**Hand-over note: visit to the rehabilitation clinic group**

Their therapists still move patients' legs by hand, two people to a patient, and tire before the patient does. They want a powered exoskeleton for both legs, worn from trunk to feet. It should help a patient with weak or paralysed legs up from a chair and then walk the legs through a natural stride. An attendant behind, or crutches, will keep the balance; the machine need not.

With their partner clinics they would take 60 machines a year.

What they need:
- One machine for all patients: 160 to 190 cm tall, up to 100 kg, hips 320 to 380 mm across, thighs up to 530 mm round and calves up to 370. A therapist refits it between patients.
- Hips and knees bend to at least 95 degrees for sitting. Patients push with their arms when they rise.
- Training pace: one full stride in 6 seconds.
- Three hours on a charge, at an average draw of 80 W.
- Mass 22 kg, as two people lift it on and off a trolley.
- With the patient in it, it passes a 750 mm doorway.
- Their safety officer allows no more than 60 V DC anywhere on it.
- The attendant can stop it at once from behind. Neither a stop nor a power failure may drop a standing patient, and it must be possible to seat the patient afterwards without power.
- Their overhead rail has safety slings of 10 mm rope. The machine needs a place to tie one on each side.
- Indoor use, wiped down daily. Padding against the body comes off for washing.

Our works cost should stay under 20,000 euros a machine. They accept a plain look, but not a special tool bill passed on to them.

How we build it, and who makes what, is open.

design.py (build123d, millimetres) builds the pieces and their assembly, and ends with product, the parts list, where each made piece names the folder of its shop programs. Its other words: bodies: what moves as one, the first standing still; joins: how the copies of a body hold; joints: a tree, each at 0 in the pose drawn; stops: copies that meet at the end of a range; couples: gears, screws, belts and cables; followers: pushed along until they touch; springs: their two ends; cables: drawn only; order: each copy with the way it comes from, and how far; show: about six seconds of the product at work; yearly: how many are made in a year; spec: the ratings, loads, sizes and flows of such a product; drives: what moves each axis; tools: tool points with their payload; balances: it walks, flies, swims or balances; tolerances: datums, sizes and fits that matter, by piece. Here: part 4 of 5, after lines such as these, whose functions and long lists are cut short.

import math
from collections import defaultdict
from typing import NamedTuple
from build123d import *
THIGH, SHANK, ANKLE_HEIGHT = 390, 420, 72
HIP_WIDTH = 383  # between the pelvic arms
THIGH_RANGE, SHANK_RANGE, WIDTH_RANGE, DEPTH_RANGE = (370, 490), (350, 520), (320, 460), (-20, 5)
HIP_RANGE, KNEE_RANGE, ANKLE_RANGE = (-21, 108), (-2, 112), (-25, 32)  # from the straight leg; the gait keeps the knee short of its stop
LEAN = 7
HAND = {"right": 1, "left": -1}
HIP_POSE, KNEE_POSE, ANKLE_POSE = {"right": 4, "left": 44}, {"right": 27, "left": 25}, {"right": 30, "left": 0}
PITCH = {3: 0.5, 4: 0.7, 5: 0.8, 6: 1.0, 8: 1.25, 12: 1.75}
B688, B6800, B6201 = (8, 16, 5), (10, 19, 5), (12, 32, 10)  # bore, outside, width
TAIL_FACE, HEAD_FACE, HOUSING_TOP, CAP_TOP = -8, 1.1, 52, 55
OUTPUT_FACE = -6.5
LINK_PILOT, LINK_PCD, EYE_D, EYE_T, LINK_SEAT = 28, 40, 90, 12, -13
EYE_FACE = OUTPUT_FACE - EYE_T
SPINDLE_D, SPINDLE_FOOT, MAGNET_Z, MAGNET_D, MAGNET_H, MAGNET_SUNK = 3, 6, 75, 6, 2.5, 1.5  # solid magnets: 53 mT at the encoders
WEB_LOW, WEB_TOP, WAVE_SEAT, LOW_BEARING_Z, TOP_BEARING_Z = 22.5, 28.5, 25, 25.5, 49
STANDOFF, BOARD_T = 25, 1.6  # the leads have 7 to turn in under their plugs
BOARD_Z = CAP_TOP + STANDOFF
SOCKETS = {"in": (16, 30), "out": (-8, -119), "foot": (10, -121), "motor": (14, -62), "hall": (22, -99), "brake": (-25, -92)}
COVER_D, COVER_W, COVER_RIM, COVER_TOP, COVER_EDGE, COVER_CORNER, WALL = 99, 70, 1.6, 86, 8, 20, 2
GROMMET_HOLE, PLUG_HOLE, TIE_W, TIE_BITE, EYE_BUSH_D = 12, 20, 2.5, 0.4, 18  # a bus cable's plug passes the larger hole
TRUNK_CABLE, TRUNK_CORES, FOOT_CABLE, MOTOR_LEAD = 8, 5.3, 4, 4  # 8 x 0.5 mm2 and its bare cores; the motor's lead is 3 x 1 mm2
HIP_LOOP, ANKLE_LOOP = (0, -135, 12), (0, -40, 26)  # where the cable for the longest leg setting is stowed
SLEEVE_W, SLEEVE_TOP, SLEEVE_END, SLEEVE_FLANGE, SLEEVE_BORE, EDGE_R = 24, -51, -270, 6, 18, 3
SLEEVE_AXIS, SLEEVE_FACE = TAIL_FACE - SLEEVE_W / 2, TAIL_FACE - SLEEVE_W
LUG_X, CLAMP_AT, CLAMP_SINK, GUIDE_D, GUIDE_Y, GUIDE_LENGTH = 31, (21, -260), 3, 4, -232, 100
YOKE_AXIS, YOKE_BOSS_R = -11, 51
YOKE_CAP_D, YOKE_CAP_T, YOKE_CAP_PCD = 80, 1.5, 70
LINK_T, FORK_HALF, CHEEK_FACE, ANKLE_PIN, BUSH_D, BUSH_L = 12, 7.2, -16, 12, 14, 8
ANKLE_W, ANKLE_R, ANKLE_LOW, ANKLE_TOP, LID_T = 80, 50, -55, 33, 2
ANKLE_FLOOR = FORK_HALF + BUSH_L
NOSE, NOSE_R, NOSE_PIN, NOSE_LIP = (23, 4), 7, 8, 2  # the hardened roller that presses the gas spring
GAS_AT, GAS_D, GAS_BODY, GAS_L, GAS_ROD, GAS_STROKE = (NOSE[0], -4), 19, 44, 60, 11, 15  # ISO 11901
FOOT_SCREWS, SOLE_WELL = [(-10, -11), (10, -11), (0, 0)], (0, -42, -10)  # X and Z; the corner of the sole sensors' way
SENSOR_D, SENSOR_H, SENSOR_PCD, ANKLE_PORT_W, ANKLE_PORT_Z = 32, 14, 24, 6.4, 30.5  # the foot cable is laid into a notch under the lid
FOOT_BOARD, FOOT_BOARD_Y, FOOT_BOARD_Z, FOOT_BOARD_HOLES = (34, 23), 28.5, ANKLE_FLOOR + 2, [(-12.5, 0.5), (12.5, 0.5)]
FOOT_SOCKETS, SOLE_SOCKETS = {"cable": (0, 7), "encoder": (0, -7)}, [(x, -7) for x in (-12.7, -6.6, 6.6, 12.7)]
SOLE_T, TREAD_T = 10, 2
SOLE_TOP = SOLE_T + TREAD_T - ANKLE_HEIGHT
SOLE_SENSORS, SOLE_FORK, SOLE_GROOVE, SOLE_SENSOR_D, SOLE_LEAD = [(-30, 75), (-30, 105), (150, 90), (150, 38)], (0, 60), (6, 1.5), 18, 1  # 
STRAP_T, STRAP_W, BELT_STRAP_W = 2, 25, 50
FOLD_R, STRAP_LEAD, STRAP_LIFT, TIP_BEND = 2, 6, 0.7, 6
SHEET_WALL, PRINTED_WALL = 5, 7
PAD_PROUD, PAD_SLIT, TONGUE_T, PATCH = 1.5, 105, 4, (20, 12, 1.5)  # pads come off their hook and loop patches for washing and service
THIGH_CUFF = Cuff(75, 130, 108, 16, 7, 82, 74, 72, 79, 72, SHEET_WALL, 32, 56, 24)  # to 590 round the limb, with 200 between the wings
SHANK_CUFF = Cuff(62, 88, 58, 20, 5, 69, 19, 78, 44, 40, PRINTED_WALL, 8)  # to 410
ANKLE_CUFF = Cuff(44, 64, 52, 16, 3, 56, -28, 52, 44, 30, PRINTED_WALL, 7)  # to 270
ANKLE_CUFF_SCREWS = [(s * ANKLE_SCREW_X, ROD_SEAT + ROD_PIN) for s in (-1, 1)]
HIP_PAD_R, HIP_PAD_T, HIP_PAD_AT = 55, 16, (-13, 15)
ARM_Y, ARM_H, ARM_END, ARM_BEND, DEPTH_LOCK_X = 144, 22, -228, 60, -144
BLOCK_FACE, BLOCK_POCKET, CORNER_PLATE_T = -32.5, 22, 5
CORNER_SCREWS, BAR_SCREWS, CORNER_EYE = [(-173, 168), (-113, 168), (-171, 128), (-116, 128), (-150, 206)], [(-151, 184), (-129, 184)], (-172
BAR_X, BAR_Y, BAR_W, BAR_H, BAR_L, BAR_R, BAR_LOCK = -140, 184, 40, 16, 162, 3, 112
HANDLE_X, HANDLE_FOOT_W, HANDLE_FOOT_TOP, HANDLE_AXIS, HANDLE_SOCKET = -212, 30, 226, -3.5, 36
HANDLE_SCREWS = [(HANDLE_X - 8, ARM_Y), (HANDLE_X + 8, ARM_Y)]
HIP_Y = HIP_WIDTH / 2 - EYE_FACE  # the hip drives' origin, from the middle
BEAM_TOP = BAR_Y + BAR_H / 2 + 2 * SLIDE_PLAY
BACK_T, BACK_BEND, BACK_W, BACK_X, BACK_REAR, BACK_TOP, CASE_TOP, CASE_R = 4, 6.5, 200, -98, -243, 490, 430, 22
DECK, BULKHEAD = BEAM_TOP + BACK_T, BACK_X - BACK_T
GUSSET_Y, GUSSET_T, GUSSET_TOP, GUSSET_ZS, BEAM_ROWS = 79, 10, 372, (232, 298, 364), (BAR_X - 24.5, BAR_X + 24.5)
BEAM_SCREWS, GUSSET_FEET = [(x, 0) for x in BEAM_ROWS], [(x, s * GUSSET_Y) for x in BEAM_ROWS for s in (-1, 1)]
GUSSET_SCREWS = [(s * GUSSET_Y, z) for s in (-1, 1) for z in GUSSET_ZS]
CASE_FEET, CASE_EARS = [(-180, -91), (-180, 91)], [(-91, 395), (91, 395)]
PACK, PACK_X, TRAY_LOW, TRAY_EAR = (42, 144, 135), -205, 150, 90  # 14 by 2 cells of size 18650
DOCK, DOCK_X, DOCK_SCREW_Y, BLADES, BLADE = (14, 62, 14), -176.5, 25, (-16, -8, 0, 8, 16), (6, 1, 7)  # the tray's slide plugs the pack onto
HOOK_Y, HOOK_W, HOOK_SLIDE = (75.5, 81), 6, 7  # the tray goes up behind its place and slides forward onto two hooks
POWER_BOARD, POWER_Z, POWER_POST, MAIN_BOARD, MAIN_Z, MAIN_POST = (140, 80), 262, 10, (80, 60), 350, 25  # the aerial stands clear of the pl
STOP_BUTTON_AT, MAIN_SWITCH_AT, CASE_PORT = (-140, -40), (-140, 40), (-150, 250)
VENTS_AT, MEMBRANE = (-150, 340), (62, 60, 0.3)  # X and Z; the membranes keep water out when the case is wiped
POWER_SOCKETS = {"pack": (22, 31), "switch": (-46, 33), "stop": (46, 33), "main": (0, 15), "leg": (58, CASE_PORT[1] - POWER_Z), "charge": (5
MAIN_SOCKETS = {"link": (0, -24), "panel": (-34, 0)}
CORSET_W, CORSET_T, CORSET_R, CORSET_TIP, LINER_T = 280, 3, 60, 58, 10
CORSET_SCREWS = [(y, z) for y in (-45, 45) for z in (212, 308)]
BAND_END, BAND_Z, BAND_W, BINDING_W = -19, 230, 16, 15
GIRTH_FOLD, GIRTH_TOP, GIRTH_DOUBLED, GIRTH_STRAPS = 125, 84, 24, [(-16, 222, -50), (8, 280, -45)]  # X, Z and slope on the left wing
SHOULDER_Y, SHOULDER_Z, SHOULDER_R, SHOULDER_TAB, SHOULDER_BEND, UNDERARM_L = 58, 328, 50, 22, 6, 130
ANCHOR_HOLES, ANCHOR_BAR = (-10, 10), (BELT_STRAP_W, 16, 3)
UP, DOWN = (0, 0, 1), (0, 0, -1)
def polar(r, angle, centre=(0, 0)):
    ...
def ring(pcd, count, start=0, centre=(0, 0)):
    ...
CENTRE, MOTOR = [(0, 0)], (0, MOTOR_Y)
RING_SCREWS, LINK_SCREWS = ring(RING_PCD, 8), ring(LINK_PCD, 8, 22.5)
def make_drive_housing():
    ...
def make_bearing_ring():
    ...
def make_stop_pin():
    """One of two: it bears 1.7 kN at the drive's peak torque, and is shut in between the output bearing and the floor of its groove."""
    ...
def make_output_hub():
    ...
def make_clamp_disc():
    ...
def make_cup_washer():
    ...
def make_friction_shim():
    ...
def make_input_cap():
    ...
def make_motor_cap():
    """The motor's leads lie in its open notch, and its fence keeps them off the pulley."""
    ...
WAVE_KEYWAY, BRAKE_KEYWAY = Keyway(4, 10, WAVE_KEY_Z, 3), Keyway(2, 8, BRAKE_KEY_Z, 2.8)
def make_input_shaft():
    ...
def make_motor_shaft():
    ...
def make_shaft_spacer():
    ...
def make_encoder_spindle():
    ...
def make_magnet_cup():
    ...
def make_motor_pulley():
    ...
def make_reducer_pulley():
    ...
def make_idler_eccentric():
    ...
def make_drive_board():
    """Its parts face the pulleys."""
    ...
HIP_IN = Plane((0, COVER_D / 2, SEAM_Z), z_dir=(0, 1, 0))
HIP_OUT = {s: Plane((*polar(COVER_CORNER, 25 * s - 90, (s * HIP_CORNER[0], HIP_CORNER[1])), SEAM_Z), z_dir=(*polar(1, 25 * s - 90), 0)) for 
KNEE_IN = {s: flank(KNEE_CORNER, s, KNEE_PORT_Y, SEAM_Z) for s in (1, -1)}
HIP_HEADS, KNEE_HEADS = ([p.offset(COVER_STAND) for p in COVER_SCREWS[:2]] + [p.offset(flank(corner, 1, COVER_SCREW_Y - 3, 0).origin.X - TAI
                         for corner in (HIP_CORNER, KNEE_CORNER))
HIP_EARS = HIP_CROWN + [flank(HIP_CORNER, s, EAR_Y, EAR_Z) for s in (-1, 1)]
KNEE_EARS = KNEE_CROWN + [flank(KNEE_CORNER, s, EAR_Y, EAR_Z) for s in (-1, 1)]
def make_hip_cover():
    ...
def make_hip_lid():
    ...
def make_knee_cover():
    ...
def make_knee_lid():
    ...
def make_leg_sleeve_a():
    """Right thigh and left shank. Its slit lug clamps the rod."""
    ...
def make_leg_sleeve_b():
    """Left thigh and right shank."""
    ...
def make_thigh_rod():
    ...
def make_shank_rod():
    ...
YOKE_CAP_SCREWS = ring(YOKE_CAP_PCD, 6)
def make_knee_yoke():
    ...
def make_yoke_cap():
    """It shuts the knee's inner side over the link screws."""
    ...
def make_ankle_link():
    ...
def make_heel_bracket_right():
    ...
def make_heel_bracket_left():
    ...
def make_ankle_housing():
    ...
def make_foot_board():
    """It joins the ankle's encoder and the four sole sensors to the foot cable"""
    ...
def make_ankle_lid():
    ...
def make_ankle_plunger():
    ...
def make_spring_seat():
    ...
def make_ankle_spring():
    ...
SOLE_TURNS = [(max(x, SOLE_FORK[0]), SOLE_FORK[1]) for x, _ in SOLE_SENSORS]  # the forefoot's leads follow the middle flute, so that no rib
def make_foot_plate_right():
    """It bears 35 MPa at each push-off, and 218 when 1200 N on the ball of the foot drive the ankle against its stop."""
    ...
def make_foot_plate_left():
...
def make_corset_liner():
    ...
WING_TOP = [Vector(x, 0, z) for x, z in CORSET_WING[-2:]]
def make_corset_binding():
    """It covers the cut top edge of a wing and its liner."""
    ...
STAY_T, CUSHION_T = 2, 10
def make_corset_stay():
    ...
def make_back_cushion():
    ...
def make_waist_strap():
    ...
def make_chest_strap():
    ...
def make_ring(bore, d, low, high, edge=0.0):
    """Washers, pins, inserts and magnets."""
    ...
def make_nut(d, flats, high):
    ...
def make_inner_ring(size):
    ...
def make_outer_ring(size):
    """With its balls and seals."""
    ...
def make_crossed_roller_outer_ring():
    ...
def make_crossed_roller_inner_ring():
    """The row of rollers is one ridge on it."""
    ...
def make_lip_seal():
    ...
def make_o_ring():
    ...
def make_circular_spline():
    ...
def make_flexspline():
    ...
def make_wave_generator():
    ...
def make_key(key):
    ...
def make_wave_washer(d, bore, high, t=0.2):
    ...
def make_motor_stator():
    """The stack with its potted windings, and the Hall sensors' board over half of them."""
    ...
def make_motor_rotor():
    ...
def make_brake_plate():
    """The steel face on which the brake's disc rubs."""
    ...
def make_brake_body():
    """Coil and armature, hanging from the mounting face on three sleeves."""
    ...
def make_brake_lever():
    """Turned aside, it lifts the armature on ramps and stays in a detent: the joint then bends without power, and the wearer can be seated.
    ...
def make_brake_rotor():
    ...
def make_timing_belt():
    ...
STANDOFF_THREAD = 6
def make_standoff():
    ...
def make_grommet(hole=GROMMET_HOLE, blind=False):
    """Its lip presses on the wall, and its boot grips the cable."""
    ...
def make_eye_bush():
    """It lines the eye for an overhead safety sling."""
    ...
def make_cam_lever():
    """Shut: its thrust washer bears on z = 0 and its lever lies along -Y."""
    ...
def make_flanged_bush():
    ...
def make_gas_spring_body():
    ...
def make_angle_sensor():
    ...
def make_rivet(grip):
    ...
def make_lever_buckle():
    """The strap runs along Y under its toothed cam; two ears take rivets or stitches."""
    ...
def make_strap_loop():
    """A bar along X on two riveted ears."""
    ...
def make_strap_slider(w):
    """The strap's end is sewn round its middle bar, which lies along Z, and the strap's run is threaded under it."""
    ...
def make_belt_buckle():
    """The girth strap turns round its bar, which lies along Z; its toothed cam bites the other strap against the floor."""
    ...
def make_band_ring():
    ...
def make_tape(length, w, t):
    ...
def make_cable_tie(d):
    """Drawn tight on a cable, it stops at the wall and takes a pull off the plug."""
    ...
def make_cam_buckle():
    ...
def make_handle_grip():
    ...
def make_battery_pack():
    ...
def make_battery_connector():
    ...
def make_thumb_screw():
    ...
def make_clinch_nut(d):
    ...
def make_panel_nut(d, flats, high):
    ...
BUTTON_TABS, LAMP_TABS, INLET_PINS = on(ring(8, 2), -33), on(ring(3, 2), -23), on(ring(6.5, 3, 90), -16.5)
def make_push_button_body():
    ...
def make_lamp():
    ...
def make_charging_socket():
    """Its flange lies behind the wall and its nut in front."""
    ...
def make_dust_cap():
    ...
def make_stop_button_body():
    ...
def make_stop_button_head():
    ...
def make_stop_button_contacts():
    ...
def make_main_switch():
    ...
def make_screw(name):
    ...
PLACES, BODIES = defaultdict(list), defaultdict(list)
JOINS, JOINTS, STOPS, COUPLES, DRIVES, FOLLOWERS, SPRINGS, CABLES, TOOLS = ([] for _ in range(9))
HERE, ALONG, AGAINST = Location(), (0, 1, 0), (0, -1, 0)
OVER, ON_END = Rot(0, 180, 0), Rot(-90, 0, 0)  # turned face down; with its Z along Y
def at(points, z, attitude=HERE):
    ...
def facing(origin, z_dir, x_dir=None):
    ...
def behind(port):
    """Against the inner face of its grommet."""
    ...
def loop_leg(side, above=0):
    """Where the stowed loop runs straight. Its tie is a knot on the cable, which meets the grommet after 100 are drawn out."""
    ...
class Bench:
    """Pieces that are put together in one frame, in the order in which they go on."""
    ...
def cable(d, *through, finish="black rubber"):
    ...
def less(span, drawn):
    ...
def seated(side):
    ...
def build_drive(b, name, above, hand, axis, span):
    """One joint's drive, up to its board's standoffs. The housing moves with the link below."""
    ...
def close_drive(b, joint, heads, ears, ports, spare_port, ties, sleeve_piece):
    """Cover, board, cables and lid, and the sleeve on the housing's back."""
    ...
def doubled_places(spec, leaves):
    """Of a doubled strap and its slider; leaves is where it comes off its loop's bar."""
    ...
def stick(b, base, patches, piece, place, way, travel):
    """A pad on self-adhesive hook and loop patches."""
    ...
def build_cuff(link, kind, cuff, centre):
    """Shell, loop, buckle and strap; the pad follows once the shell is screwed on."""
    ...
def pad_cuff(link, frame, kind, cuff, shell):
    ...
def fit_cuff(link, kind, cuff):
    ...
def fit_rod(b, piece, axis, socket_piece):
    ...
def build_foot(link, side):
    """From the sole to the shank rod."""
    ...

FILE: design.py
def build_hip_frame(pelvis, side, beam):
    """Width bar, corner block and pelvic arm with its handle."""
    hand = HAND[side]
    handed = lambda points: [(hand * x, y) for x, y in points]
    corner = pelvis.within(facing((0, -hand * HIP_Y, 0), (0, -hand, 0), (hand, 0, 0)), f"{side} corner")
    arm, bar_end, plate_top = corner.within(body=f"{side} arm"), BLOCK_FACE + BLOCK_POCKET, BLOCK_TOP + CORNER_PLATE_T
    stub = corner.aside(f"{side} width bar")
    seat = stub.put(f"Corner block {side}")
    stub.put("Width bar", Pos(hand * BAR_X, BAR_Y, bar_end), DOWN, 40, (seat, "press"))  # into the warmed block
    corner.fit(stub, UP, 120)
    width_lock, = corner.drive_in("Cam lever", [facing((hand * BAR_X, BEAM_LOW, bar_end - BAR_LOCK), AGAINST, (1, 0, 0))])
    bar = arm.put(f"Pelvic arm {side}", HERE, UP, 30)
    plate = corner.put("Corner plate", Pos(0, 0, BLOCK_TOP) if hand > 0 else Pos(0, 0, plate_top) * OVER, UP, 20)
    corner.drive_in("Corner screw, thread lock", at(handed(CORNER_SCREWS), plate_top))
    corner.drive_in("Bar screw, thread lock", at(handed(BAR_SCREWS), plate_top))
    corner.drive_in("Eye bush", at(handed([CORNER_EYE]), plate_top), 20, (plate, "press"))
    depth_lock, = corner.drive_in("Cam lever", at(handed([(DEPTH_LOCK_X, ARM_Y)]), OUTPUT_FACE))
    handle = arm.aside(f"{side} handle", Pos((hand - 1) * HANDLE_X, 0))
    foot = handle.put("Handle foot")
    tube = handle.put("Handle tube", facing((HANDLE_X, HANDLE_FOOT_TOP - HANDLE_SOCKET, HANDLE_AXIS), ALONG, UP), ALONG, 50, (foot, "glue"))
    handle.put("Handle pin", Pos(HANDLE_X, HANDLE_PIN_Y, HANDLE_AXIS), UP, 40, (foot, "press"))
    handle.put("Handle grip", Pos(HANDLE_X, HANDLE_FOOT_TOP, HANDLE_AXIS) * ON_END, ALONG, 140, (tube, "press"))
    arm.fit(handle, UP, 40)
    arm.drive_in("Handle screw, thread lock", at(handed(HANDLE_SCREWS), EYE_FACE, OVER))
    corner.setting(f"{side} hip width", pelvis.body, (hand * BAR_X, BAR_Y, bar_end - BAR_LOCK), UP, [v / 2 for v in less(WIDTH_RANGE, HIP_WIDTH)], [width_lock, beam], [width_lock, beam])
    arm.setting(f"{side} hip depth", corner.body, (hand * DEPTH_LOCK_X, ARM_Y, EYE_FACE + EYE_T / 2), (hand, 0, 0), DEPTH_RANGE, [depth_lock, bar], [bar, depth_lock])
    return arm, bar


def build_leg(pelvis, side, beam):
    hand = HAND[side]
    arm, bar = build_hip_frame(pelvis, side, beam)
    thigh = arm.within(Rot(0, 0, hand * HIP_POSE[side]), f"{side} thigh")
    yoke = thigh.within(Pos(0, -THIGH, SLEEVE_AXIS - YOKE_AXIS), f"{side} thigh rod")
    shank = yoke.within(Rot(0, 0, -hand * KNEE_POSE[side]), f"{side} shank")
    link = shank.within(Pos(0, -SHANK, SLEEVE_AXIS), f"{side} shank rod")
    sleeves, link_screws, guide = ["Leg sleeve A", "Leg sleeve B"][::hand], at(LINK_SCREWS, LINK_SEAT, OVER), at([(0, GUIDE_Y)], SLEEVE_FACE, OVER)
    clamp = lambda s: at([(s * CLAMP_AT[0], CLAMP_AT[1])], TAIL_FACE - CLAMP_SINK)
    eye_patches = at(ring(64, 2, 90), EYE_FACE, OVER)

    hip = thigh.aside(f"{side} hip drive")
    build_drive(hip, f"{side} hip", arm, hand, (0, 0, hand), less(HIP_RANGE, HIP_POSE[side]))
    thigh_sleeve = close_drive(hip, "Hip", HIP_HEADS, HIP_EARS, [HIP_IN, HIP_OUT[-hand]], HIP_OUT[hand],
                               [behind(HIP_IN), facing(loop_leg(hand, TIE_W), UP, (-hand, 0, 0))], sleeves[0])
    arm.fit(hip, UP, 60)
    arm.drive_in("Frame screw, thread lock", link_screws)
    stick(arm, bar, eye_patches, "Hip pad", Pos(hand * HIP_PAD_AT[0], HIP_PAD_AT[1], EYE_FACE - PATCH[2]) * OVER, DOWN, 20)

    strut = yoke.aside(f"{side} knee yoke")
    eye = strut.put("Knee yoke")
    thigh_rod = fit_rod(strut, "Thigh rod", YOKE_AXIS, eye)
    thigh.fit(strut, AGAINST, 200)
    guide_screw, = thigh.drive_in("Guide screw, thread lock", guide)
    thigh.drive_in("Clamp screw", clamp(hand))
    yoke.setting(f"{side} thigh length", thigh.body, (0, THIGH + SLEEVE_END, YOKE_AXIS), AGAINST, less(THIGH_RANGE, THIGH), [thigh_sleeve, thigh_rod], [thigh_rod, guide_screw], after=seated(side))

    knee, span = shank.aside(f"{side} knee drive"), less(KNEE_RANGE, KNEE_POSE[side])
    stop_pin = build_drive(knee, f"{side} knee", yoke, hand, (0, 0, -hand), span)
    STOPS.append({"joint": f"{side} knee", "at": span[0], "between": [stop_pin, eye]})
    shank_sleeve = close_drive(knee, "Knee", KNEE_HEADS, KNEE_EARS, [KNEE_IN[-hand]], KNEE_IN[hand], [behind(KNEE_IN[-hand])], sleeves[1])
    yoke.fit(knee, UP, 60)
    yoke.drive_in("Frame screw, thread lock", link_screws)
    yoke.put("Yoke cap", Pos(0, 0, EYE_FACE - YOKE_CAP_T), DOWN, 20)
    yoke.drive_in("Yoke cap screw, thread lock", at(YOKE_CAP_SCREWS, EYE_FACE - YOKE_CAP_T, OVER))

    foot, shank_rod = build_foot(link, side)
    shank.fit(foot, AGAINST, 170)
    guide_screw, = shank.drive_in("Guide screw, thread lock", guide)
    shank.drive_in("Cam lever", [p * Rot(0, 0, 45 * hand) for p in clamp(-hand)])
    link.setting(f"{side} shank length", shank.body, (0, SHANK + SLEEVE_END, 0), AGAINST, less(SHANK_RANGE, SHANK), [shank_sleeve, shank_rod], [shank_rod, guide_screw], after=seated(side))

    fit_cuff(thigh, "Thigh", THIGH_CUFF)
    fit_cuff(shank, "Shank", SHANK_CUFF)
    cuff, shell = build_cuff(link, "Ankle", ANKLE_CUFF, (0, ANKLE_CUFF_SCREWS[0][1] - ANKLE_CUFF.screws_z, -SLEEVE_W / 2 - ANKLE_CUFF.reach))
    link.fit(cuff, path=[[far * v for v in link.way(way)] for far, way in ((6, DOWN), (40, ALONG), (30, DOWN))])
    link.drive_in("Ankle cuff screw, thread lock", at(ANKLE_CUFF_SCREWS, SLEEVE_W / 2), 50)
    link.drive_in("Large washer", at(ANKLE_CUFF_SCREWS, -SLEEVE_W / 2 - SADDLE_T, OVER), 30)
    link.drive_in("Ankle cuff nut", at(ANKLE_CUFF_SCREWS, -SLEEVE_W / 2 - SADDLE_T - LARGE_WASHER[2], OVER), 30)
    pad_cuff(link, cuff.frame, "Ankle", ANKLE_CUFF, shell)
    lay_leg_cables(hand, pelvis, arm, thigh, shank, link, foot)


def lay_leg_cables(hand, pelvis, arm, thigh, shank, link, foot):
    into = lambda b, port, depth=0: b.stay(port.origin - port.z_dir * depth, -port.z_dir)
    out_of = lambda b, port, reach=0: b.stay(port.origin + port.z_dir * reach, port.z_dir)
    side = -hand
    cable(TRUNK_CABLE, pelvis.stay((BOARD_FACE - 1, side * POWER_SOCKETS["leg"][0], CASE_PORT[1]), AFT), out_of(pelvis, CASE_PORTS[side], -7), out_of(pelvis, CASE_PORTS[side], 10),
          pelvis.stay((-152, side * 138, 284), UP), pelvis.stay((-126, side * 148, 316), FORE), pelvis.stay((-100, side * 156, 284), DOWN),  # slack for a seated wearer of the greatest width
          pelvis.stay((-92, side * 160, 200), (1, 0, -4)), arm.stay((hand * -72, 108, -12), (hand, -1, 3)), into(thigh, HIP_IN, -10), into(thigh, HIP_IN, 7))
    cable(TRUNK_CORES, into(thigh, HIP_IN, 7), thigh.stay((8, 33, CAP_TOP + 4), (1, -1, 0)), thigh.stay((*SOCKETS["in"], BOARD_Z - 1), UP))
    cable(TRUNK_CABLE, thigh.stay((*SOCKETS["out"], BOARD_Z - 1), (0, -1, -2)), thigh.stay(loop_leg(hand, TIE_W / 2), DOWN), thigh.stay(HIP_LOOP, (side, 0, 0)), thigh.stay(loop_leg(side), UP),
          out_of(thigh, HIP_OUT[-hand], -3), out_of(thigh, HIP_OUT[-hand], 10), thigh.stay((hand * -66, -202, 50), (-hand * 4, -4, -1)), thigh.stay((hand * -115, -270, 42), AGAINST), thigh.stay((hand * -125, -390, 52), (hand, -2, 0)),
          into(shank, KNEE_IN[-hand], -10), into(shank, KNEE_IN[-hand], 8))
    round_head = [shank.stay((*polar(r, 90 + hand * a), CAP_TOP + 4), (*polar(hand, hand * a), 0)) for r, a in ((43.8, 90), (43.8, 60), (36.5, 25))[:3 if hand > 0 else 2]]
    cable(TRUNK_CORES, into(shank, KNEE_IN[-hand], 7), shank.stay((hand * -34, -40, CAP_TOP + 4), ALONG), *round_head,
          shank.stay((*SOCKETS["in"], BOARD_Z - 1), UP))  # its cores, led outside a standoff and so clear of the belt
    cable(FOOT_CABLE, shank.stay((*SOCKETS["foot"], BOARD_Z - 1), DOWN), shank.stay((hand * -16, -127, CAP_TOP), DOWN), shank.stay((hand * -27.8, -121, 14), DOWN), shank.stay((hand * -27.8, -124, -4), (0, -1, -1)),
          shank.stay((hand * -22, -160, -22), (hand, -8, 0)), shank.stay((hand * -39, -262, -12), (0, -4, 1)), link.stay((hand * -4, 88, ANKLE_PORT_Z), (hand, -2, 0)),
          foot.stay((0, ANKLE_R, ANKLE_PORT_Z), AGAINST), foot.stay((0, ANKLE_R - 9, ANKLE_PORT_Z), AGAINST), foot.stay((18, 16, ANKLE_PORT_Z - 1), (1, -1, 0)), foot.stay((30, -14, ANKLE_LOOP[2]), AGAINST),
          foot.stay(ANKLE_LOOP, (-1, 0, 0)), foot.stay((-29, -14, ANKLE_LOOP[2]), ALONG), foot.stay((-19, 22, ANKLE_PORT_Z - 1), (1, 3, 0)), foot_socket(foot, FOOT_SOCKETS["cable"], (1, 0, -2)))
    lay_sensor_leads(hand, foot)


def foot_socket(foot, socket_at, way=DOWN):
    return foot.stay((socket_at[0], FOOT_BOARD_Y + socket_at[1], FOOT_BOARD_Z + BOARD_T + 1), way)


def lay_sensor_leads(hand, foot):
    """A sole sensor's twin lead runs along a groove, up through foot plate and heel bracket, and round the encoder to its socket."""
    cable(2, foot.stay((0, SENSOR_D / 2, ANKLE_LOOP[2] + 1), ALONG), foot_socket(foot, FOOT_SOCKETS["encoder"]))
    (_, well_y, well_z), under = SOLE_WELL, SOLE_TOP - SOLE_T + SOLE_GROOVE[1] / 2
    for k, ((x, y), (turn_x, turn_y), socket_at) in enumerate(zip(SOLE_SENSORS, SOLE_TURNS, SOLE_SOCKETS[::hand])):
        lane, toward = hand * 1.1 * SOLE_LEAD * (k - 1.5), Vector(hand * (x - turn_x), 0, turn_y - y).normalized()
        rim = Vector(hand * x, under - 0.7, -y) - toward * SOLE_SENSOR_D / 2
        forward = [foot.stay((hand * ahead, under, toward.Z - turn_y), (hand, 0, 0)) for ahead in (5, turn_x - 4) if turn_x]
        cable(SOLE_LEAD, foot_socket(foot, socket_at, UP), foot.stay((math.copysign(19, lane) + 2 * lane, 0, ANKLE_FLOOR + 7), AGAINST), foot.stay((2 * lane, well_y + 8, ANKLE_FLOOR + 6), AGAINST),
              foot.stay((lane, well_y, ANKLE_FLOOR), DOWN), foot.stay((lane, well_y, well_z + 3), DOWN), foot.stay((lane, well_y - 3, well_z), AGAINST),
              foot.stay((lane, under + 3, well_z), AGAINST), foot.stay((lane, under, well_z - 3), DOWN), foot.stay((lane, under, 4 - SOLE_FORK[1]), DOWN),
              *forward, foot.stay(Vector(hand * turn_x, under, -turn_y) + toward * 5, toward), foot.stay(rim, toward))


BOARD_FACE, MAIN_FACE = (BACK_X - post - BOARD_T for post in (POWER_POST, MAIN_POST))
FORE, AFT = (1, 0, 0), (-1, 0, 0)


def on_back(points, x, way):
    return [facing((x, y, z), way, (0, way[0], 0)) for y, z in points]


def build_case(pelvis):
    b = pelvis.aside("back case")
    case = b.put("Back case")
    b.drive_in("Insert M4", at(CASE_FEET, DECK, OVER) + on_back(CASE_EARS, BULKHEAD, FORE), 20, (case, "press"))  # melted in
    b.drive_in("Case grommet", [p.location for p in CASE_PORTS.values()], 20, (case, "snap"))
    b.drive_in("Vent membrane", [facing((VENTS_AT[0], s * (BACK_W / 2 - WALL), VENTS_AT[1]), (0, -s, 0), FORE) for s in (-1, 1)], 10, (case, "glue"))
    b.put("Cable tie", [behind(p) for p in CASE_PORTS.values()], in_place="tied")
    b.put("Main switch", Pos(*MAIN_SWITCH_AT, CASE_TOP), UP, 30, (case, "snap"))
    button = b.within(Pos(*STOP_BUTTON_AT, CASE_TOP))
    head = button.within(body="stop button")
    pair = [head.lay("Emergency stop button head"), button.lay("Emergency stop button body")]
    button.step(pair, UP, 20)
    button.put("Emergency stop button nut", HERE, DOWN, 20)
    button.put("Emergency stop button contacts", HERE, DOWN, 20)
    head.joint("stop button", "slide", b.body, (0, 0, 27), DOWN, (0, 4), holds_by=pair)
    for name, place in BUTTONS.items():
        button = b.within(place)
        cap = button.within(body=f"{name} button")
        pair = [cap.lay("Push button cap"), button.lay("Push button body")]
        button.step(pair, UP, 40)
        button.put("Push button nut", Pos(0, 0, -0.05), DOWN, 35)  # on the crests of the printed layers
        cap.joint(cap.body, "slide", b.body, (0, 0, 2), DOWN, (0, 2.5), holds_by=pair)
    for name, place in LAMPS.items():
        b.within(place).put(f"{name} lamp", HERE, UP, 30)
        b.within(place).put(f"{name} lamp nut", HERE, DOWN, 25)
    inlet = b.within(PANEL).put("Charging socket", HERE, DOWN, 20)
    b.within(PANEL).put("Charging socket nut", Pos(0, 0, WALL + 2), UP, 20)
    b.within(PANEL).put("Dust cap", HERE, UP, 20, (inlet, "press"))
    return b


def lay_case_cables(b):
    """The leads to the case are long enough for it to be laid aside."""
    power = lambda name, dy=0: b.stay((BOARD_FACE - 1, dy - POWER_SOCKETS[name][0], POWER_Z + POWER_SOCKETS[name][1]), FORE)
    main = lambda name, dz=0: b.stay((MAIN_FACE - 1, -MAIN_SOCKETS[name][0], MAIN_Z + MAIN_SOCKETS[name][1] + dz), FORE)
    ends = [(1.2, power("watch", dy), "white") for dy in (-2, 0, 2)] + [(3, power("pack", -2.5), "red"), (3, power("pack", 2.5), "black")]
    for y, (d, end, colour) in zip(BLADES, ends):
        cable(d, b.stay((DOCK_X + DOCK[0] / 2, y, DECK + DOCK[2] / 2), FORE), b.stay((BAR_X - 6, y - 20, POWER_Z - 14), UP), end, finish=f"{colour} silicone")
    tabs = [(MAIN_SWITCH_AT, (dx, 0), 17, "switch", dx / 3) for dx in (-3.5, 3.5)] + [(STOP_BUTTON_AT, (dx, dy), 34, "stop", dx * 0.57 + dy * 0.19) for dx in (-4.4, 4.4) for dy in (-6.6, 6.6)]
    for (x, y), (dx, dy), reach, name, pin in tabs:
        cable(1.8, b.stay((x + dx, y + dy, CASE_TOP - reach), DOWN), b.stay((x - 20, 1.6 * y + pin, 345), DOWN), b.stay((x - 32, 1.3 * y + pin, 268), FORE), power(name, pin), finish="red silicone")
    tabs = [(place, tab) for places, row in ((BUTTONS, BUTTON_TABS), (LAMPS, LAMP_TABS)) for place in places.values() for tab in row]
    for k, (place, tab) in enumerate(tabs):
        cable(1.2, b.within(place).stay(tab, DOWN), b.stay((-172, 20, 305 + 1.5 * k), FORE), main("panel", 1.25 * k - 4.4), finish="black silicone")
    for k, pin in enumerate(INLET_PINS):
        cable(1.8, b.within(PANEL).stay(pin, DOWN), b.stay((-174, 2 * k, 300), DOWN), b.stay((-155, 2 * k - 25, 235), (1, -1, 0)), power("charge", 2.5 * (k - 1)), finish="red silicone")
    cable(5, b.stay((BOARD_FACE - 1, 0, POWER_Z + POWER_SOCKETS["main"][1]), AFT), b.stay((MAIN_FACE - 30, 0, 301), UP), main("link"))


def build_harness(b, plate):
    corset = b.put("Corset", HERE, FORE, 40)
    b.put("Corset stay", on_back(CENTRE, BACK_X + CORSET_T, FORE), FORE, 170)
    b.drive_in("Strap screw, thread lock", on_back(CORSET_SCREWS, BACK_X + CORSET_T + STAY_T, FORE))
    wings = [facing((x, s * (CORSET_W / 2 - CORSET_T), z), (0, -s, 0), FORE) for s in (-1, 1) for x, z in ((-24, 175), (20, 275))]
    stick(b, corset, wings + on_back([(s * 70, 236) for s in (-1, 1)], BACK_X + CORSET_T, FORE), "Corset liner", HERE, FORE, 170)
    slope = WING_TOP[0] - WING_TOP[1]
    edges = [facing((WING_TOP[0] + WING_TOP[1]) / 2 + Vector(0, s * (CORSET_W - CORSET_T - LINER_T) / 2), slope.cross(Vector(ALONG)), slope) for s in (-1, 1)]
    b.drive_in("Corset binding", edges, 10, (corset, "sew"))
    right = b.within(Plane.XZ.offset(CORSET_W / 2).location)
    for piece in ("Waist strap", "Chest strap"):
        right.put(piece, HERE, UP, 10, (corset, "sew"))
    belt = b.put("Corset band", facing((BAND_END, -CORSET_W / 2 - STRAP_T, BAND_Z), DOWN, AFT), AGAINST, 10, (corset, "sew"))
    right.put("Band ring", Pos(BAND_END, BAND_Z, STRAP_T), UP, 10, (belt, "sew"))
    for k, (x, z, angle) in enumerate(GIRTH_STRAPS):
        folded = b.aside(f"girth strap {k + 1}", Pos(x, CORSET_W / 2, z) * Rot(0, -angle, 0))
        top = 4 * (STRAP_T + 2 * FOLD_R) + STRAP_T
        start, slider = doubled_places(GIRTH_STRAP, Pos(GIRTH_TOP, top) * Rot(0, 0, 180))
        webbing = folded.put("Girth strap", start, join=(corset, "sew"))
        folded.put("Belt buckle", Pos(GIRTH_TOP, top + FOLD_R), join=(webbing, "sew"), along=webbing)  # the seam at the slider shuts the loop round its bar
        folded.put("Belt slider", slider, join=(webbing, "sew"), along=webbing)
        b.fit(folded, ALONG, 10)
    stick(b, plate, on_back([(0, SHOULDER_Z + 25), (0, BACK_TOP - 12)], BACK_X, FORE), "Back cushion", on_back(CENTRE, BACK_X + PATCH[2], FORE)[0], FORE, 30)
    for y in (-SHOULDER_Y, SHOULDER_Y):
        under = b.put("Underarm strap", facing((BACK_X, y, SHOULDER_Z), ALONG, UP), FORE, 30)
        b.put("Cam buckle", facing((BACK_X + UNDERARM_L - 10, y, SHOULDER_Z + SHOULDER_TAB + SHOULDER_BEND), DOWN, FORE), FORE, 40, (under, "sew"))
        b.put("Shoulder strap", facing((BACK_X, y, SHOULDER_Z + SHOULDER_TAB + SHOULDER_SPAN), AGAINST, DOWN), FORE, 130)
    b.drive_in("Anchor bar", on_back(ANCHORS, BACK_X + STRAP_T, FORE))
    b.drive_in("Strap screw, thread lock", on_back(SHOULDER_SCREWS, BACK_X + STRAP_T + ANCHOR_BAR[2], FORE))


def build_exoskeleton():
    thigh_angle = HIP_POSE["right"] - LEAN
    height = ANKLE_HEIGHT + polar(THIGH, thigh_angle)[0] + polar(SHANK, thigh_angle - KNEE_POSE["right"])[0]
    b = Bench("exoskeleton", Pos(0, 0, height) * Rot(0, LEAN, 0), "pelvis")
    beam = b.put("Rear beam")
    back = b.aside("back plate")
    plate = back.put("Back plate")
    back.put("Clinch standoff", on_back(POWER_POSTS, BACK_X, AFT), FORE, 20, (plate, "press"))
    back.put("Long clinch standoff", on_back(MAIN_POSTS, BACK_X, AFT), FORE, 35, (plate, "press"))
    back.drive_in("Clinch nut", at(TRAY_SCREWS, DECK), 20, (plate, "press"))
    back.drive_in("Clinch nut M4", on_back(CORSET_SCREWS + SHOULDER_SCREWS, BULKHEAD, AFT), 20, (plate, "press"))
    back.put("Gusset", [Plane.XZ.offset(s * GUSSET_Y - GUSSET_T / 2).location for s in (-1, 1)], (-1, 0, 1), 30)
    back.drive_in("Sunk screw, thread lock", on_back(GUSSET_SCREWS, BACK_X, FORE))
    b.fit(back, UP, 30)
    b.drive_in("Deck screw, thread lock", at(BEAM_SCREWS, DECK))
    b.drive_in("Gusset screw, thread lock", at(GUSSET_FEET, BEAM_LOW, OVER), 50)
    b.put("Power board", on_back([(0, POWER_Z)], BACK_X - POWER_POST, AFT), AFT, 30)
    b.put("Main board", on_back([(0, MAIN_Z)], BACK_X - MAIN_POST, AFT), AFT, 30)
    b.drive_in("Board screw", on_back(POWER_POSTS, BOARD_FACE, AFT) + on_back(MAIN_POSTS, MAIN_FACE, AFT))
    case = build_case(b)
    b.put("Battery connector", Pos(DOCK_X, 0, DECK), UP, 30)
    b.drive_in("Case screw", at(DOCK_SCREWS, BEAM_TOP, OVER))
    build_harness(b, plate)
    for side in HAND:
        build_leg(b, side, beam)
    lay_case_cables(b)
    b.fit(case, path=[[4 * v for v in b.way(AFT)], [300 * v for v in b.way(UP)]])  # once the legs' cables, led in through its ports, and its own leads are plugged in
    b.drive_in("Case screw", at(CASE_FEET, BEAM_TOP, OVER) + on_back(CASE_EARS, BACK_X, FORE))
    battery = b.aside("battery")
    tray = battery.put("Battery tray")
    battery.put("Battery pack", Pos(PACK_X, 0, TRAY_FLOOR), UP, 60, (tray, "glue"))  # on foam tape
    b.fit(battery, path=[[HOOK_SLIDE * v for v in b.way(AFT)], [130 * v for v in b.way(DOWN)]])
    b.drive_in("Thumb screw", at(TRAY_SCREWS, TRAY_LOW, OVER), 60)
    return b.steps


ORDER = build_exoskeleton()


def copies(piece, shape=None):
    shape = shape or make_screw(piece)
    return [place * shape for place in PLACES[piece]]


if __name__ == "__main__":
    assembly = Compound(children=[
        *copies("Drive housing", make_drive_housing()),  # Drive housing
        *copies("Bearing ring", make_bearing_ring()),  # Bearing ring
        *copies("Output hub", make_output_hub()),  # Output hub
        *copies("Stop pin", make_stop_pin()),  # Stop pin
        *copies("Clamp disc", make_clamp_disc()),  # Clamp disc
        *copies("Cup washer", make_cup_washer()),  # Cup washer
        *copies("Input cap", make_input_cap()),  # Input cap
        *copies("Motor cap", make_motor_cap()),  # Motor cap
        *copies("Input shaft", make_input_shaft()),  # Input shaft
        *copies("Motor shaft", make_motor_shaft()),  # Motor shaft
        *copies("Shaft spacer", make_shaft_spacer()),  # Shaft spacer
        *copies("Encoder spindle", make_encoder_spindle()),  # Encoder spindle
        *copies("Magnet cup", make_magnet_cup()),  # Magnet cup
        *copies("Motor pulley", make_motor_pulley()),  # Motor pulley
        *copies("Reducer pulley", make_reducer_pulley()),  # Reducer pulley
        *copies("Idler eccentric", make_idler_eccentric()),  # Idler eccentric
        *copies("Brake plate", make_brake_plate()),  # Brake plate
        *copies("Drive board", make_drive_board()),  # Drive board
        *copies("Hip cover", make_hip_cover()),  # Hip cover
        *copies("Hip lid", make_hip_lid()),  # Hip lid
        *copies("Knee cover", make_knee_cover()),  # Knee cover
        *copies("Knee lid", make_knee_lid()),  # Knee lid
        *copies("Leg sleeve A", make_leg_sleeve_a()),  # Leg sleeve A
        *copies("Leg sleeve B", make_leg_sleeve_b()),  # Leg sleeve B
        *copies("Thigh rod", make_thigh_rod()),  # Thigh rod
        *copies("Shank rod", make_shank_rod()),  # Shank rod
        *copies("Knee yoke", make_knee_yoke()),  # Knee yoke
        *copies("Yoke cap", make_yoke_cap()),  # Yoke cap
        *copies("Ankle link", make_ankle_link()),  # Ankle link
        *copies("Heel bracket right", make_heel_bracket_right()),  # Heel bracket right
        *copies("Heel bracket left", make_heel_bracket_left()),  # Heel bracket left
        *copies("Ankle housing", make_ankle_housing()),  # Ankle housing
        *copies("Ankle lid", make_ankle_lid()),  # Ankle lid
        *copies("Foot board", make_foot_board()),  # Foot board
        *copies("Ankle plunger", make_ankle_plunger()),  # Ankle plunger
        *copies("Ankle spring", make_ankle_spring()),  # Ankle spring
        *copies("Spring seat", make_spring_seat()),  # Spring seat
        *copies("Foot plate right", make_foot_plate_right()),  # Foot plate right
        *copies("Foot plate left", make_foot_plate_left()),  # Foot plate left
        *copies("Tread", make_tread()),  # Tread
        *copies("Heel stop", make_heel_stop()),  # Heel stop
        *copies("Thigh shell", make_thigh_shell()),  # Thigh shell
        *copies("Thigh bracket", make_thigh_bracket()),  # Thigh bracket
        *copies("Shank shell", make_shank_shell()),  # Shank shell
        *copies("Ankle shell", make_ankle_shell()),  # Ankle shell
        *copies("Thigh pad", make_thigh_pad()),  # Thigh pad
        *copies("Shank pad", make_shank_pad()),  # Shank pad
        *copies("Ankle pad", make_ankle_pad()),  # Ankle pad
        *copies("Thigh tongue", make_thigh_tongue()),  # Thigh tongue
        *copies("Shank tongue", make_shank_tongue()),  # Shank tongue
        *copies("Ankle tongue", make_ankle_tongue()),  # Ankle tongue
        *copies("Instep pad", make_instep_pad()),  # Instep pad
        *copies("Hip pad", make_hip_pad()),  # Hip pad
        *copies("Corset liner", make_corset_liner()),  # Corset liner
        *copies("Back cushion", make_back_cushion()),  # Back cushion
        *copies("Thigh strap", make_thigh_strap()),  # Thigh strap
        *copies("Shank strap", make_shank_strap()),  # Shank strap
        *copies("Ankle strap", make_ankle_strap()),  # Ankle strap
        *copies("Instep strap", make_instep_strap()),  # Instep strap
        *copies("Buckle strap", make_buckle_strap()),  # Buckle strap
        *copies("Shoulder strap", make_shoulder_strap()),  # Shoulder strap
        *copies("Underarm strap", make_underarm_strap()),  # Underarm strap
        *copies("Girth strap", make_girth_strap()),  # Girth strap
        *copies("Waist strap", make_waist_strap()),  # Waist strap
        *copies("Chest strap", make_chest_strap()),  # Chest strap
        *copies("Corset", make_corset()),  # Corset
        *copies("Corset band", make_corset_band()),  # Corset band
        *copies("Corset binding", make_corset_binding()),  # Corset binding
        *copies("Pelvic arm right", make_pelvic_arm_right()),  # Pelvic arm right
        *copies("Pelvic arm left", make_pelvic_arm_left()),  # Pelvic arm left
        *copies("Corner block right", make_corner_block_right()),  # Corner block right
        *copies("Corner block left", make_corner_block_left()),  # Corner block left
        *copies("Corner plate", make_corner_plate()),  # Corner plate
        *copies("Width bar", make_width_bar()),  # Width bar
        *copies("Rear beam", make_rear_beam()),  # Rear beam
        *copies("Handle foot", make_handle_foot()),  # Handle foot
        *copies("Handle tube", make_handle_tube()),  # Handle tube
        *copies("Back plate", make_back_plate()),  # Back plate
        *copies("Gusset", make_gusset()),  # Gusset
        *copies("Anchor bar", make_anchor_bar()),  # Anchor bar
        *copies("Back case", make_back_case()),  # Back case
        *copies("Battery tray", make_battery_tray()),  # Battery tray
        *copies("Corset stay", make_corset_stay()),  # Corset stay
        *copies("Power board", make_power_board()),  # Power board
        *copies("Main board", make_main_board()),  # Main board
        *copies("Crossed roller bearing outer ring", make_crossed_roller_outer_ring()),  # Crossed roller bearing outer ring
        *copies("Crossed roller bearing inner ring", make_crossed_roller_inner_ring()),  # Crossed roller bearing inner ring
        *copies("Circular spline", make_circular_spline()),  # Circular spline
        *copies("Flexspline", make_flexspline()),  # Flexspline
        *copies("Wave generator", make_wave_generator()),  # Wave generator
        *copies("Motor stator", make_motor_stator()),  # Motor stator
        *copies("Motor rotor", make_motor_rotor()),  # Motor rotor
        *copies("Brake body", make_brake_body()),  # Brake body
        *copies("Brake rotor", make_brake_rotor()),  # Brake rotor
        *copies("Brake lever", make_brake_lever()),  # Brake lever
        *copies("Bearing 688 outer ring", make_outer_ring(B688)),  # Bearing 688 outer ring
        *copies("Bearing 688 inner ring", make_inner_ring(B688)),  # Bearing 688 inner ring
        *copies("Bearing 6800 outer ring", make_outer_ring(B6800)),  # Bearing 6800 outer ring
        *copies("Bearing 6800 inner ring", make_inner_ring(B6800)),  # Bearing 6800 inner ring
        *copies("Idler roller outer ring", make_outer_ring(B6201)),  # Idler roller outer ring
        *copies("Idler roller inner ring", make_inner_ring(B6201)),  # Idler roller inner ring
        *copies("Timing belt", make_timing_belt()),  # Timing belt
        *copies("Lip seal", make_lip_seal()),  # Lip seal
        *copies("O-ring", make_o_ring()),  # O-ring
        *copies("Wave washer", make_wave_washer(15.6, 12.8, LOW_BEARING_Z - WAVE_SEAT)),  # Wave washer
        *copies("Friction shim", make_friction_shim()),  # Friction shim
        *copies("Wave generator key", make_key(WAVE_KEYWAY)),  # Wave generator key
        *copies("Brake key", make_key(BRAKE_KEYWAY)),  # Brake key

        *copies("Encoder magnet", make_ring(0, MAGNET_D, 0, MAGNET_H, 0.15)),  # Encoder magnet
        *copies("Board standoff", make_standoff()),  # Board standoff
        *copies("Dowel pin", make_ring(0, 4, 0, 16, 0.4)),  # Dowel pin
        *copies("Ankle pin", make_ring(0, ANKLE_PIN, 0, 30, 1.2)),  # Ankle pin
        *copies("Spring pin", make_ring(2.4, 4, -SLEEVE_W / 2, SLEEVE_W / 2, 0.4)),  # Spring pin
        *copies("Handle pin", make_ring(2.4, 4, -HANDLE_FOOT_W / 2, HANDLE_FOOT_W / 2, 0.4)),  # Handle pin
        *copies("Ankle bush", make_flanged_bush()),  # Ankle bush
        *copies("Gas spring body", make_gas_spring_body()),  # Gas spring body
        *copies("Gas spring rod", make_ring(0, GAS_ROD, 8 + GAS_STROKE, GAS_L, 0.3)),  # Gas spring rod
        *copies("Nose roller", make_ring(0, NOSE_PIN, -LINK_T / 2, LINK_T / 2, 0.3)),  # Nose roller
        *copies("Ankle encoder", make_angle_sensor()),  # Ankle encoder
        *copies("Sole sensor", make_ring(0, 18, -0.4, 0)),  # Sole sensor
        *copies("Grommet", make_grommet()),  # Grommet
        *copies("Case grommet", make_grommet(PLUG_HOLE)),  # Case grommet
        *copies("Blind grommet", make_grommet(blind=True)),  # Blind grommet
        *copies("Cam lever", make_cam_lever()),  # Cam lever
        *copies("Eye bush", make_eye_bush()),  # Eye bush
        *copies("Handle grip", make_handle_grip()),  # Handle grip
        *copies("Lever buckle", make_lever_buckle()),  # Lever buckle
        *copies("Strap loop", make_strap_loop()),  # Strap loop
        *copies("Strap slider", make_strap_slider(STRAP_W)),  # Strap slider
        *copies("Belt slider", make_strap_slider(BELT_STRAP_W)),  # Belt slider
        *copies("Belt buckle", make_belt_buckle()),  # Belt buckle
        *copies("Band ring", make_band_ring()),  # Band ring
        *copies("Hook and loop patch", make_tape(*PATCH)),  # Hook and loop patch
        *copies("Vent membrane", make_tape(*MEMBRANE)),  # Vent membrane
        *copies("Cable tie", make_cable_tie(TRUNK_CABLE)),  # Cable tie
        *copies("Foot cable tie", make_cable_tie(FOOT_CABLE)),  # Foot cable tie
        *copies("Cam buckle", make_cam_buckle()),  # Cam buckle
        *copies("Battery pack", make_battery_pack()),  # Battery pack
        *copies("Battery connector", make_battery_connector()),  # Battery connector
        *copies("Main switch", make_main_switch()),  # Main switch
        *copies("Push button body", make_push_button_body()),  # Push button body
        *copies("Push button cap", make_ring(0, 12, -0.5, 2.3, 0.15)),  # Push button cap
        *copies("Push button nut", make_panel_nut(16, 18, 3)),  # Push button nut
        *copies("Ready lamp", make_lamp()),  # Ready lamp
        *copies("Ready lamp nut", make_panel_nut(8, 10, 2)),  # Ready lamp nut
        *copies("Warning lamp", make_lamp()),  # Warning lamp
        *copies("Warning lamp nut", make_panel_nut(8, 10, 2)),  # Warning lamp nut
        *copies("Charging socket", make_charging_socket()),  # Charging socket
        *copies("Charging socket nut", make_panel_nut(16, 18, 2)),  # Charging socket nut
        *copies("Dust cap", make_dust_cap()),  # Dust cap
        *copies("Emergency stop button body", make_stop_button_body()),  # Emergency stop button body
        *copies("Emergency stop button head", make_stop_button_head()),  # Emergency stop button head
        *copies("Emergency stop button nut", make_ring(16, 20, -WALL - 4, -WALL)),  # Emergency stop button nut
        *copies("Emergency stop button contacts", make_stop_button_contacts()),  # Emergency stop button contacts
        *copies("Thumb screw", make_thumb_screw()),  # Thumb screw
        *copies("Clinch nut", make_clinch_nut(5)),  # Clinch nut
        *copies("Clinch nut M4", make_clinch_nut(4)),  # Clinch nut M4
        *copies("Clinch standoff", make_ring(3, 4.2, 0, POWER_POST)),  # Clinch standoff
        *copies("Long clinch standoff", make_ring(3, 4.2, 0, MAIN_POST)),  # Long clinch standoff
        *copies("Insert M4", make_ring(4, 5, -6, 0)),  # Insert M4
        *copies("Insert M3", make_ring(3, 4, -4, 0)),  # Insert M3
        *copies("Rivet", make_rivet(SHEET_WALL + STRAP_T)),  # Rivet
        *copies("Long rivet", make_rivet(PRINTED_WALL + STRAP_T)),  # Long rivet
        *copies("Large washer", make_ring(*LARGE_WASHER[:2], 0, LARGE_WASHER[2])),  # Large washer
        *copies("Ankle cuff nut", make_nut(5, 8, 4.7)),  # Ankle cuff nut
        *copies("Ring screw, thread lock"),  # Ring screw, thread lock
        *copies("Idler screw, thread lock"),  # Idler screw, thread lock
        *copies("Brake screw, thread lock"),  # Brake screw, thread lock
        *copies("Reducer screw, thread lock"),  # Reducer screw, thread lock
        *copies("Ankle cuff screw, thread lock"),  # Ankle cuff screw, thread lock
        *copies("Frame screw, thread lock"),  # Frame screw, thread lock
        *copies("Guide screw, thread lock"),  # Guide screw, thread lock
        *copies("Deck screw, thread lock"),  # Deck screw, thread lock
        *copies("Handle screw, thread lock"),  # Handle screw, thread lock
        *copies("Clamp screw"),  # Clamp screw
        *copies("Pulley set screw, thread lock"),  # Pulley set screw, thread lock
        *copies("Foot screw, thread lock"),  # Foot screw, thread lock
        *copies("Board screw"),  # Board screw
        *copies("Cover screw"),  # Cover screw
        *copies("Long cover screw"),  # Long cover screw
        *copies("Lid screw, thread lock"),  # Lid screw, thread lock
        *copies("Strap screw, thread lock"),  # Strap screw, thread lock
        *copies("Case screw"),  # Case screw
        *copies("Heel screw, thread lock"),  # Heel screw, thread lock
        *copies("Corner screw, thread lock"),  # Corner screw, thread lock
        *copies("Cuff screw, thread lock"),  # Cuff screw, thread lock
        *copies("Bar screw, thread lock"),  # Bar screw, thread lock
        *copies("Cover lid screw"),  # Cover lid screw
        *copies("Cover rim screw"),  # Cover rim screw
        *copies("Yoke cap screw, thread lock"),  # Yoke cap screw, thread lock
        *copies("Loop screw, thread lock"),  # Loop screw, thread lock
        *copies("Gusset screw, thread lock"),  # Gusset screw, thread lock
        *copies("Sunk screw, thread lock"),  # Sunk screw, thread lock
        *copies("Spring set screw, thread lock"),  # Spring set screw, thread lock
    ])


def unit(name, material, finish, grams, **words):
    return {"bought": name, "material": material, "finish": finish, "grams": grams, **words}


def thread(male, d, start, end, centre=(0, 0), pitch=None):
    return {"male": male, "d": d, "pitch": pitch or PITCH.get(d, 1), "from": [*centre, start], "to": [*centre, end]}


# One stride, as hip, knee and ankle angle. A leg bears weight only while its knee is within 8 degrees of straight: the knee then lies
# at most 28 off the line from hip to ankle, and the 113 kg above it ask 31 N m of the drive's rated 47. It bends once the other foot is down
STANCE = [(26, 4, 0), (20, 8, -5), (15, 8, 0), (10, 6, 3), (5, 5, 7), (0, 4, 11), (-4, 4, 15)]
SWING = [(6, 36, 20), (20, 62, 0), (36, 66, 0), (40, 44, 0), (33, 16, 0)]
GAIT = STANCE + SWING


def stride(phase):
    """The left leg is half a stride ahead of the right."""
    return {f"{side} {joint}": angle - drawn[side] for side, ahead in (("right", 0), ("left", len(GAIT) // 2))
            for joint, angle, drawn in zip(("hip", "knee", "ankle"), GAIT[(phase + ahead) % len(GAIT)], (HIP_POSE, KNEE_POSE, ANKLE_POSE))}


ALLOY, HARD_ALLOY, STAINLESS, STAINLESS_SHEET, ROD_STEEL = "aluminium 6061-T6", "aluminium 7075-T6", "stainless steel 303", "stainless steel 304", "alloy steel 42CrMo4"
BLACK, BARE, BRIGHT, GLOSS, MATT, DYED = "black anodised", "aluminium", "stainless steel", "gloss black paint", "matt black paint", "black plastic"
BRIGHT_SCREWS = ("Lid screw, thread lock", "Heel screw, thread lock", "Corner screw, thread lock", "Bar screw, thread lock", "Clamp screw", "Guide screw, thread lock", "Strap screw, thread lock",
                 "Cover screw", "Long cover screw", "Cover lid screw", "Cover rim screw", "Yoke cap screw, thread lock", "Ankle cuff screw, thread lock")
REDUCER = "strain wave reducer, cup component set 25, keyed hub, 100 to 1, 67 N m"
CROSSED_ROLLER = "crossed roller bearing 50 x 80 x 13, split outer ring, 20.9 kN"
FRAMELESS_MOTOR = "frameless brushless motor 60 x 10, bore 33, 48 V 5.5 A, 0.5 N m, with Hall sensors and thermistor"
BRAKE = "spring-applied brake 1 N m, 24 V 9 W, bore 8, 56 x 29, with a latching hand release 64 long"
CABLE_TIE = "cable tie 2.5 x 100, nylon, 80 N"
GAS_SPRING = "nitrogen gas spring 19 x 60 to ISO 11901, stroke 15, charged to 1100 N"
PUSH_BUTTON, LAMP, INLET = "panel push button 16 mm, momentary, flush, 3 A", "panel indicator lamp 8 mm, LED, 5 V DC", "GX16-3 panel socket, 125 V 7 A"
STOP_BUTTON = "emergency stop button 16 mm, 30 mm head, twist release, 2 NC"

product = {
    "name": "Powered lower-limb rehabilitation exoskeleton",
    "yearly": 60,
    "pieces": {
        "Drive housing": {"folder": "drive_housing", "material": ALLOY, "finish": BLACK},
        "Bearing ring": {"folder": "bearing_ring", "material": HARD_ALLOY, "finish": BLACK},
        "Output hub": {"folder": "output_hub", "material": HARD_ALLOY, "finish": BLACK},
        "Stop pin": {"folder": "stop_pin", "material": ROD_STEEL, "finish": "blackened steel"},
        "Clamp disc": {"folder": "clamp_disc", "material": ROD_STEEL, "finish": "blackened steel"},
        "Cup washer": {"folder": "cup_washer", "material": STAINLESS_SHEET, "finish": BRIGHT},
        "Input cap": {"folder": "input_cap", "material": ALLOY, "finish": BARE},
        "Motor cap": {"folder": "motor_cap", "material": ALLOY, "finish": BARE},
        "Input shaft": {"folder": "input_shaft", "material": STAINLESS, "finish": BRIGHT},
        "Motor shaft": {"folder": "motor_shaft", "material": STAINLESS, "finish": BRIGHT},
        "Shaft spacer": {"folder": "shaft_spacer", "material": STAINLESS, "finish": BRIGHT},
        "Encoder spindle": {"folder": "encoder_spindle", "material": STAINLESS, "finish": BRIGHT},
        "Magnet cup": {"folder": "magnet_cup", "material": STAINLESS, "finish": BRIGHT},
        "Motor pulley": {"folder": "motor_pulley", "material": HARD_ALLOY, "finish": BARE},
        "Reducer pulley": {"folder": "reducer_pulley", "material": HARD_ALLOY, "finish": BARE},
        "Idler eccentric": {"folder": "idler_eccentric", "material": HARD_ALLOY, "finish": BARE},
        "Brake plate": {"folder": "brake_plate", "material": STAINLESS_SHEET, "finish": BRIGHT},
        "Drive board": {"folder": "drive_board", "material": "FR4", "finish": "green"},
        "Hip cover": {"folder": "hip_cover", "material": "ASA", "finish": GLOSS},
        "Hip lid": {"folder": "hip_lid", "material": "ASA", "finish": MATT},
        "Knee cover": {"folder": "knee_cover", "material": "ASA", "finish": GLOSS},
        "Knee lid": {"folder": "knee_lid", "material": "ASA", "finish": MATT},
        "Leg sleeve A": {"folder": "leg_sleeve_a", "material": HARD_ALLOY, "finish": BLACK},
        "Leg sleeve B": {"folder": "leg_sleeve_b", "material": HARD_ALLOY, "finish": BLACK},
        "Thigh rod": {"folder": "thigh_rod", "material": ROD_STEEL, "finish": "blackened steel"},
        "Shank rod": {"folder": "shank_rod", "material": ROD_STEEL, "finish": "blackened steel"},
        "Knee yoke": {"folder": "knee_yoke", "material": HARD_ALLOY, "finish": BLACK},
        "Ankle link": {"folder": "ankle_link", "material": HARD_ALLOY, "finish": BLACK},
        "Heel bracket right": {"folder": "heel_bracket_right", "material": ALLOY, "finish": BLACK},
        "Heel bracket left": {"folder": "heel_bracket_left", "material": ALLOY, "finish": BLACK},
        "Ankle housing": {"folder": "ankle_housing", "material": ALLOY, "finish": BLACK},
        "Ankle lid": {"folder": "ankle_lid", "material": ALLOY, "finish": BLACK},
        "Ankle plunger": {"folder": "ankle_plunger", "material": STAINLESS, "finish": BRIGHT},
        "Ankle spring": {"folder": "ankle_spring", "material": "spring steel", "finish": "bright steel"},
        "Spring seat": {"folder": "spring_seat", "material": STAINLESS_SHEET, "finish": BRIGHT},
        "Foot plate right": {"folder": "foot_plate_right", "material": HARD_ALLOY, "finish": BLACK},
        "Foot plate left": {"folder": "foot_plate_left", "material": HARD_ALLOY, "finish": BLACK},
        "Tread": {"folder": "tread", "material": "rubber", "finish": "black rubber"},
        "Heel stop": {"folder": "heel_stop", "material": "PA12", "finish": DYED},
        "Thigh shell": {"folder": "thigh_shell", "material": HARD_ALLOY, "finish": BLACK},
        "Thigh bracket": {"folder": "thigh_bracket", "material": HARD_ALLOY, "finish": BLACK},
        "Shank shell": {"folder": "shank_shell", "material": "PA12", "finish": DYED},
        "Ankle shell": {"folder": "ankle_shell", "material": "PA12", "finish": DYED},
        "Thigh pad": {"folder": "thigh_pad", "material": "foam", "finish": "black foam"},
        "Shank pad": {"folder": "shank_pad", "material": "foam", "finish": "black foam"},
        "Ankle pad": {"folder": "ankle_pad", "material": "foam", "finish": "black foam"},
        "Thigh tongue": {"folder": "thigh_tongue", "material": "foam", "finish": "black foam"},
        "Shank tongue": {"folder": "shank_tongue", "material": "foam", "finish": "black foam"},
        "Ankle tongue": {"folder": "ankle_tongue", "material": "foam", "finish": "black foam"},
        "Instep pad": {"folder": "instep_pad", "material": "foam", "finish": "black foam"},
        "Hip pad": {"folder": "hip_pad", "material": "foam", "finish": "black foam"},
        "Yoke cap": {"folder": "yoke_cap", "material": ALLOY, "finish": BLACK},
        "Corset liner": {"folder": "corset_liner", "material": "foam", "finish": "black foam"},
        "Back cushion": {"folder": "back_cushion", "material": "foam", "finish": "black foam"},
        "Thigh strap": {"folder": "thigh_strap", "material": "fabric", "finish": "black fabric"},
        "Shank strap": {"folder": "shank_strap", "material": "fabric", "finish": "black fabric"},
        "Ankle strap": {"folder": "ankle_strap", "material": "fabric", "finish": "black fabric"},
        "Instep strap": {"folder": "instep_strap", "material": "fabric", "finish": "black fabric"},
        "Buckle strap": {"folder": "buckle_strap", "material": "fabric", "finish": "black fabric"},
        "Shoulder strap": {"folder": "shoulder_strap", "material": "fabric", "finish": "black fabric"},
        "Underarm strap": {"folder": "underarm_strap", "material": "fabric", "finish": "black fabric"},
        "Girth strap": {"folder": "girth_strap", "material": "fabric", "finish": "black fabric"},
        "Waist strap": {"folder": "waist_strap", "material": "fabric", "finish": "black fabric"},
        "Chest strap": {"folder": "chest_strap", "material": "fabric", "finish": "black fabric"},
        "Corset": {"folder": "corset", "material": "fabric", "finish": "black fabric"},
        "Corset band": {"folder": "corset_band", "material": "fabric", "finish": "black fabric"},
        "Corset binding": {"folder": "corset_binding", "material": "fabric", "finish": "black fabric"},
        "Pelvic arm right": {"folder": "pelvic_arm_right", "material": HARD_ALLOY, "finish": BLACK},
        "Pelvic arm left": {"folder": "pelvic_arm_left", "material": HARD_ALLOY, "finish": BLACK},
        "Corner block right": {"folder": "corner_block_right", "material": ALLOY, "finish": BLACK},
        "Corner block left": {"folder": "corner_block_left", "material": ALLOY, "finish": BLACK},
        "Corner plate": {"folder": "corner_plate", "material": ALLOY, "finish": BLACK},
        "Width bar": {"folder": "width_bar", "material": HARD_ALLOY, "finish": BLACK},
        "Rear beam": {"folder": "rear_beam", "material": HARD_ALLOY, "finish": BLACK},
        "Handle foot": {"folder": "handle_foot", "material": ALLOY, "finish": BLACK},
        "Handle tube": {"folder": "handle_tube", "material": ALLOY, "finish": BLACK},
        "Back plate": {"folder": "back_plate", "material": "aluminium 5052-H32", "finish": BLACK},
        "Gusset": {"folder": "gusset", "material": ALLOY, "finish": BARE},
        "Anchor bar": {"folder": "anchor_bar", "material": HARD_ALLOY, "finish": BLACK},
        "Back case": {"folder": "back_case", "material": "ASA", "finish": GLOSS},
        "Battery tray": {"folder": "battery_tray", "material": "PA12", "finish": DYED},
        "Corset stay": {"folder": "corset_stay", "material": "acetal (POM)", "finish": DYED},
        "Power board": {"folder": "power_board", "material": "FR4", "finish": "green"},
        "Main board": {"folder": "main_board", "material": "FR4", "finish": "green"},
        "Foot board": {"folder": "foot_board", "material": "FR4", "finish": "green"},
        "Crossed roller bearing outer ring": unit(CROSSED_ROLLER, "bearing steel", "bright steel", 156.8),
        "Crossed roller bearing inner ring": unit(CROSSED_ROLLER, "bearing steel", "bright steel", 113.2),
        "Circular spline": unit(REDUCER, "cast iron", "grey steel", 210),
        "Flexspline": unit(REDUCER, "alloy steel", "bright steel", 84),
        "Wave generator": unit(REDUCER, "bearing steel", "bright steel", 126),
        "Motor stator": unit(FRAMELESS_MOTOR, "laminated silicon steel", "copper", 140),
        "Motor rotor": unit(FRAMELESS_MOTOR, "steel ring with neodymium magnets", "nickel", 53.6),
        "Brake body": unit(BRAKE, "mild steel S235", "zinc steel", 305),
        "Brake rotor": unit(BRAKE, "steel hub, aluminium disc with linings", "black linings", 25),
        "Brake lever": unit(BRAKE, "mild steel S235", "blackened steel", 11),
        "Bearing 688 outer ring": {"bought": "BEARING 688"},
        "Bearing 688 inner ring": {"bought": "BEARING 688"},
        "Bearing 6800 outer ring": {"bought": "BEARING 6800"},
        "Bearing 6800 inner ring": {"bought": "BEARING 6800"},
        "Idler roller outer ring": {"bought": "BEARING 6201"},
        "Idler roller inner ring": {"bought": "BEARING 6201"},
        "Timing belt": unit("timing belt HTD 5M, 9 wide, 330 long", "rubber", "black rubber", 11, flexible=True),
        "Lip seal": unit("rotary shaft lip seal 55 x 63 x 4, NBR", "rubber", "black rubber", 5),
        "O-ring": {"bought": "ORING 66x1.5"},
        "Wave washer": unit("wave spring washer for bearing 625, 15.6 x 12.8 x 0.2, 20 N", "spring steel", "bright steel", 0.098, flexible=True),
        "Friction shim": unit("diamond-coated friction shim 39 x 20.6 x 0.15, friction 0.5", "spring steel", "nickel", 0.86),
        "Wave generator key": unit("round-ended key 4 x 4 x 10 to DIN 6885", "steel C45", "bright steel", 1.1),
        "Brake key": unit("round-ended key 2 x 2 x 8 to DIN 6885", "steel C45", "bright steel", 0.24),
        "Encoder magnet": unit("diametric disc magnet 6 x 2.5 for a magnetic encoder, N35SH", "neodymium", "nickel", 0.53),
        "Board standoff": unit("male-female hexagon standoff M3 x 25 + 6, 5.5 across flats, aluminium", ALLOY, BARE, 1.8,
                               threads=[thread(True, 3, 0, -STANDOFF_THREAD), thread(False, 3, STANDOFF, STANDOFF - STANDOFF_THREAD)]),
        "Dowel pin": {"bought": "ISO2338 4x16"},
        "Ankle pin": {"bought": "ISO2338 12x30"},
        "Spring pin": unit("coiled spring pin ISO 8748 4 x 24, heavy duty", "spring steel", "bright steel", 1.4),
        "Handle pin": unit("coiled spring pin ISO 8748 4 x 30, heavy duty", "spring steel", "bright steel", 1.8),
        "Ankle bush": unit("flanged plain bush 12 x 14 x 9, flange 20, plastic", "filled pa6 with solid lubricant", "dark grey plastic", 0.77),
        "Gas spring body": unit(GAS_SPRING, "alloy steel", "blackened steel", 55),
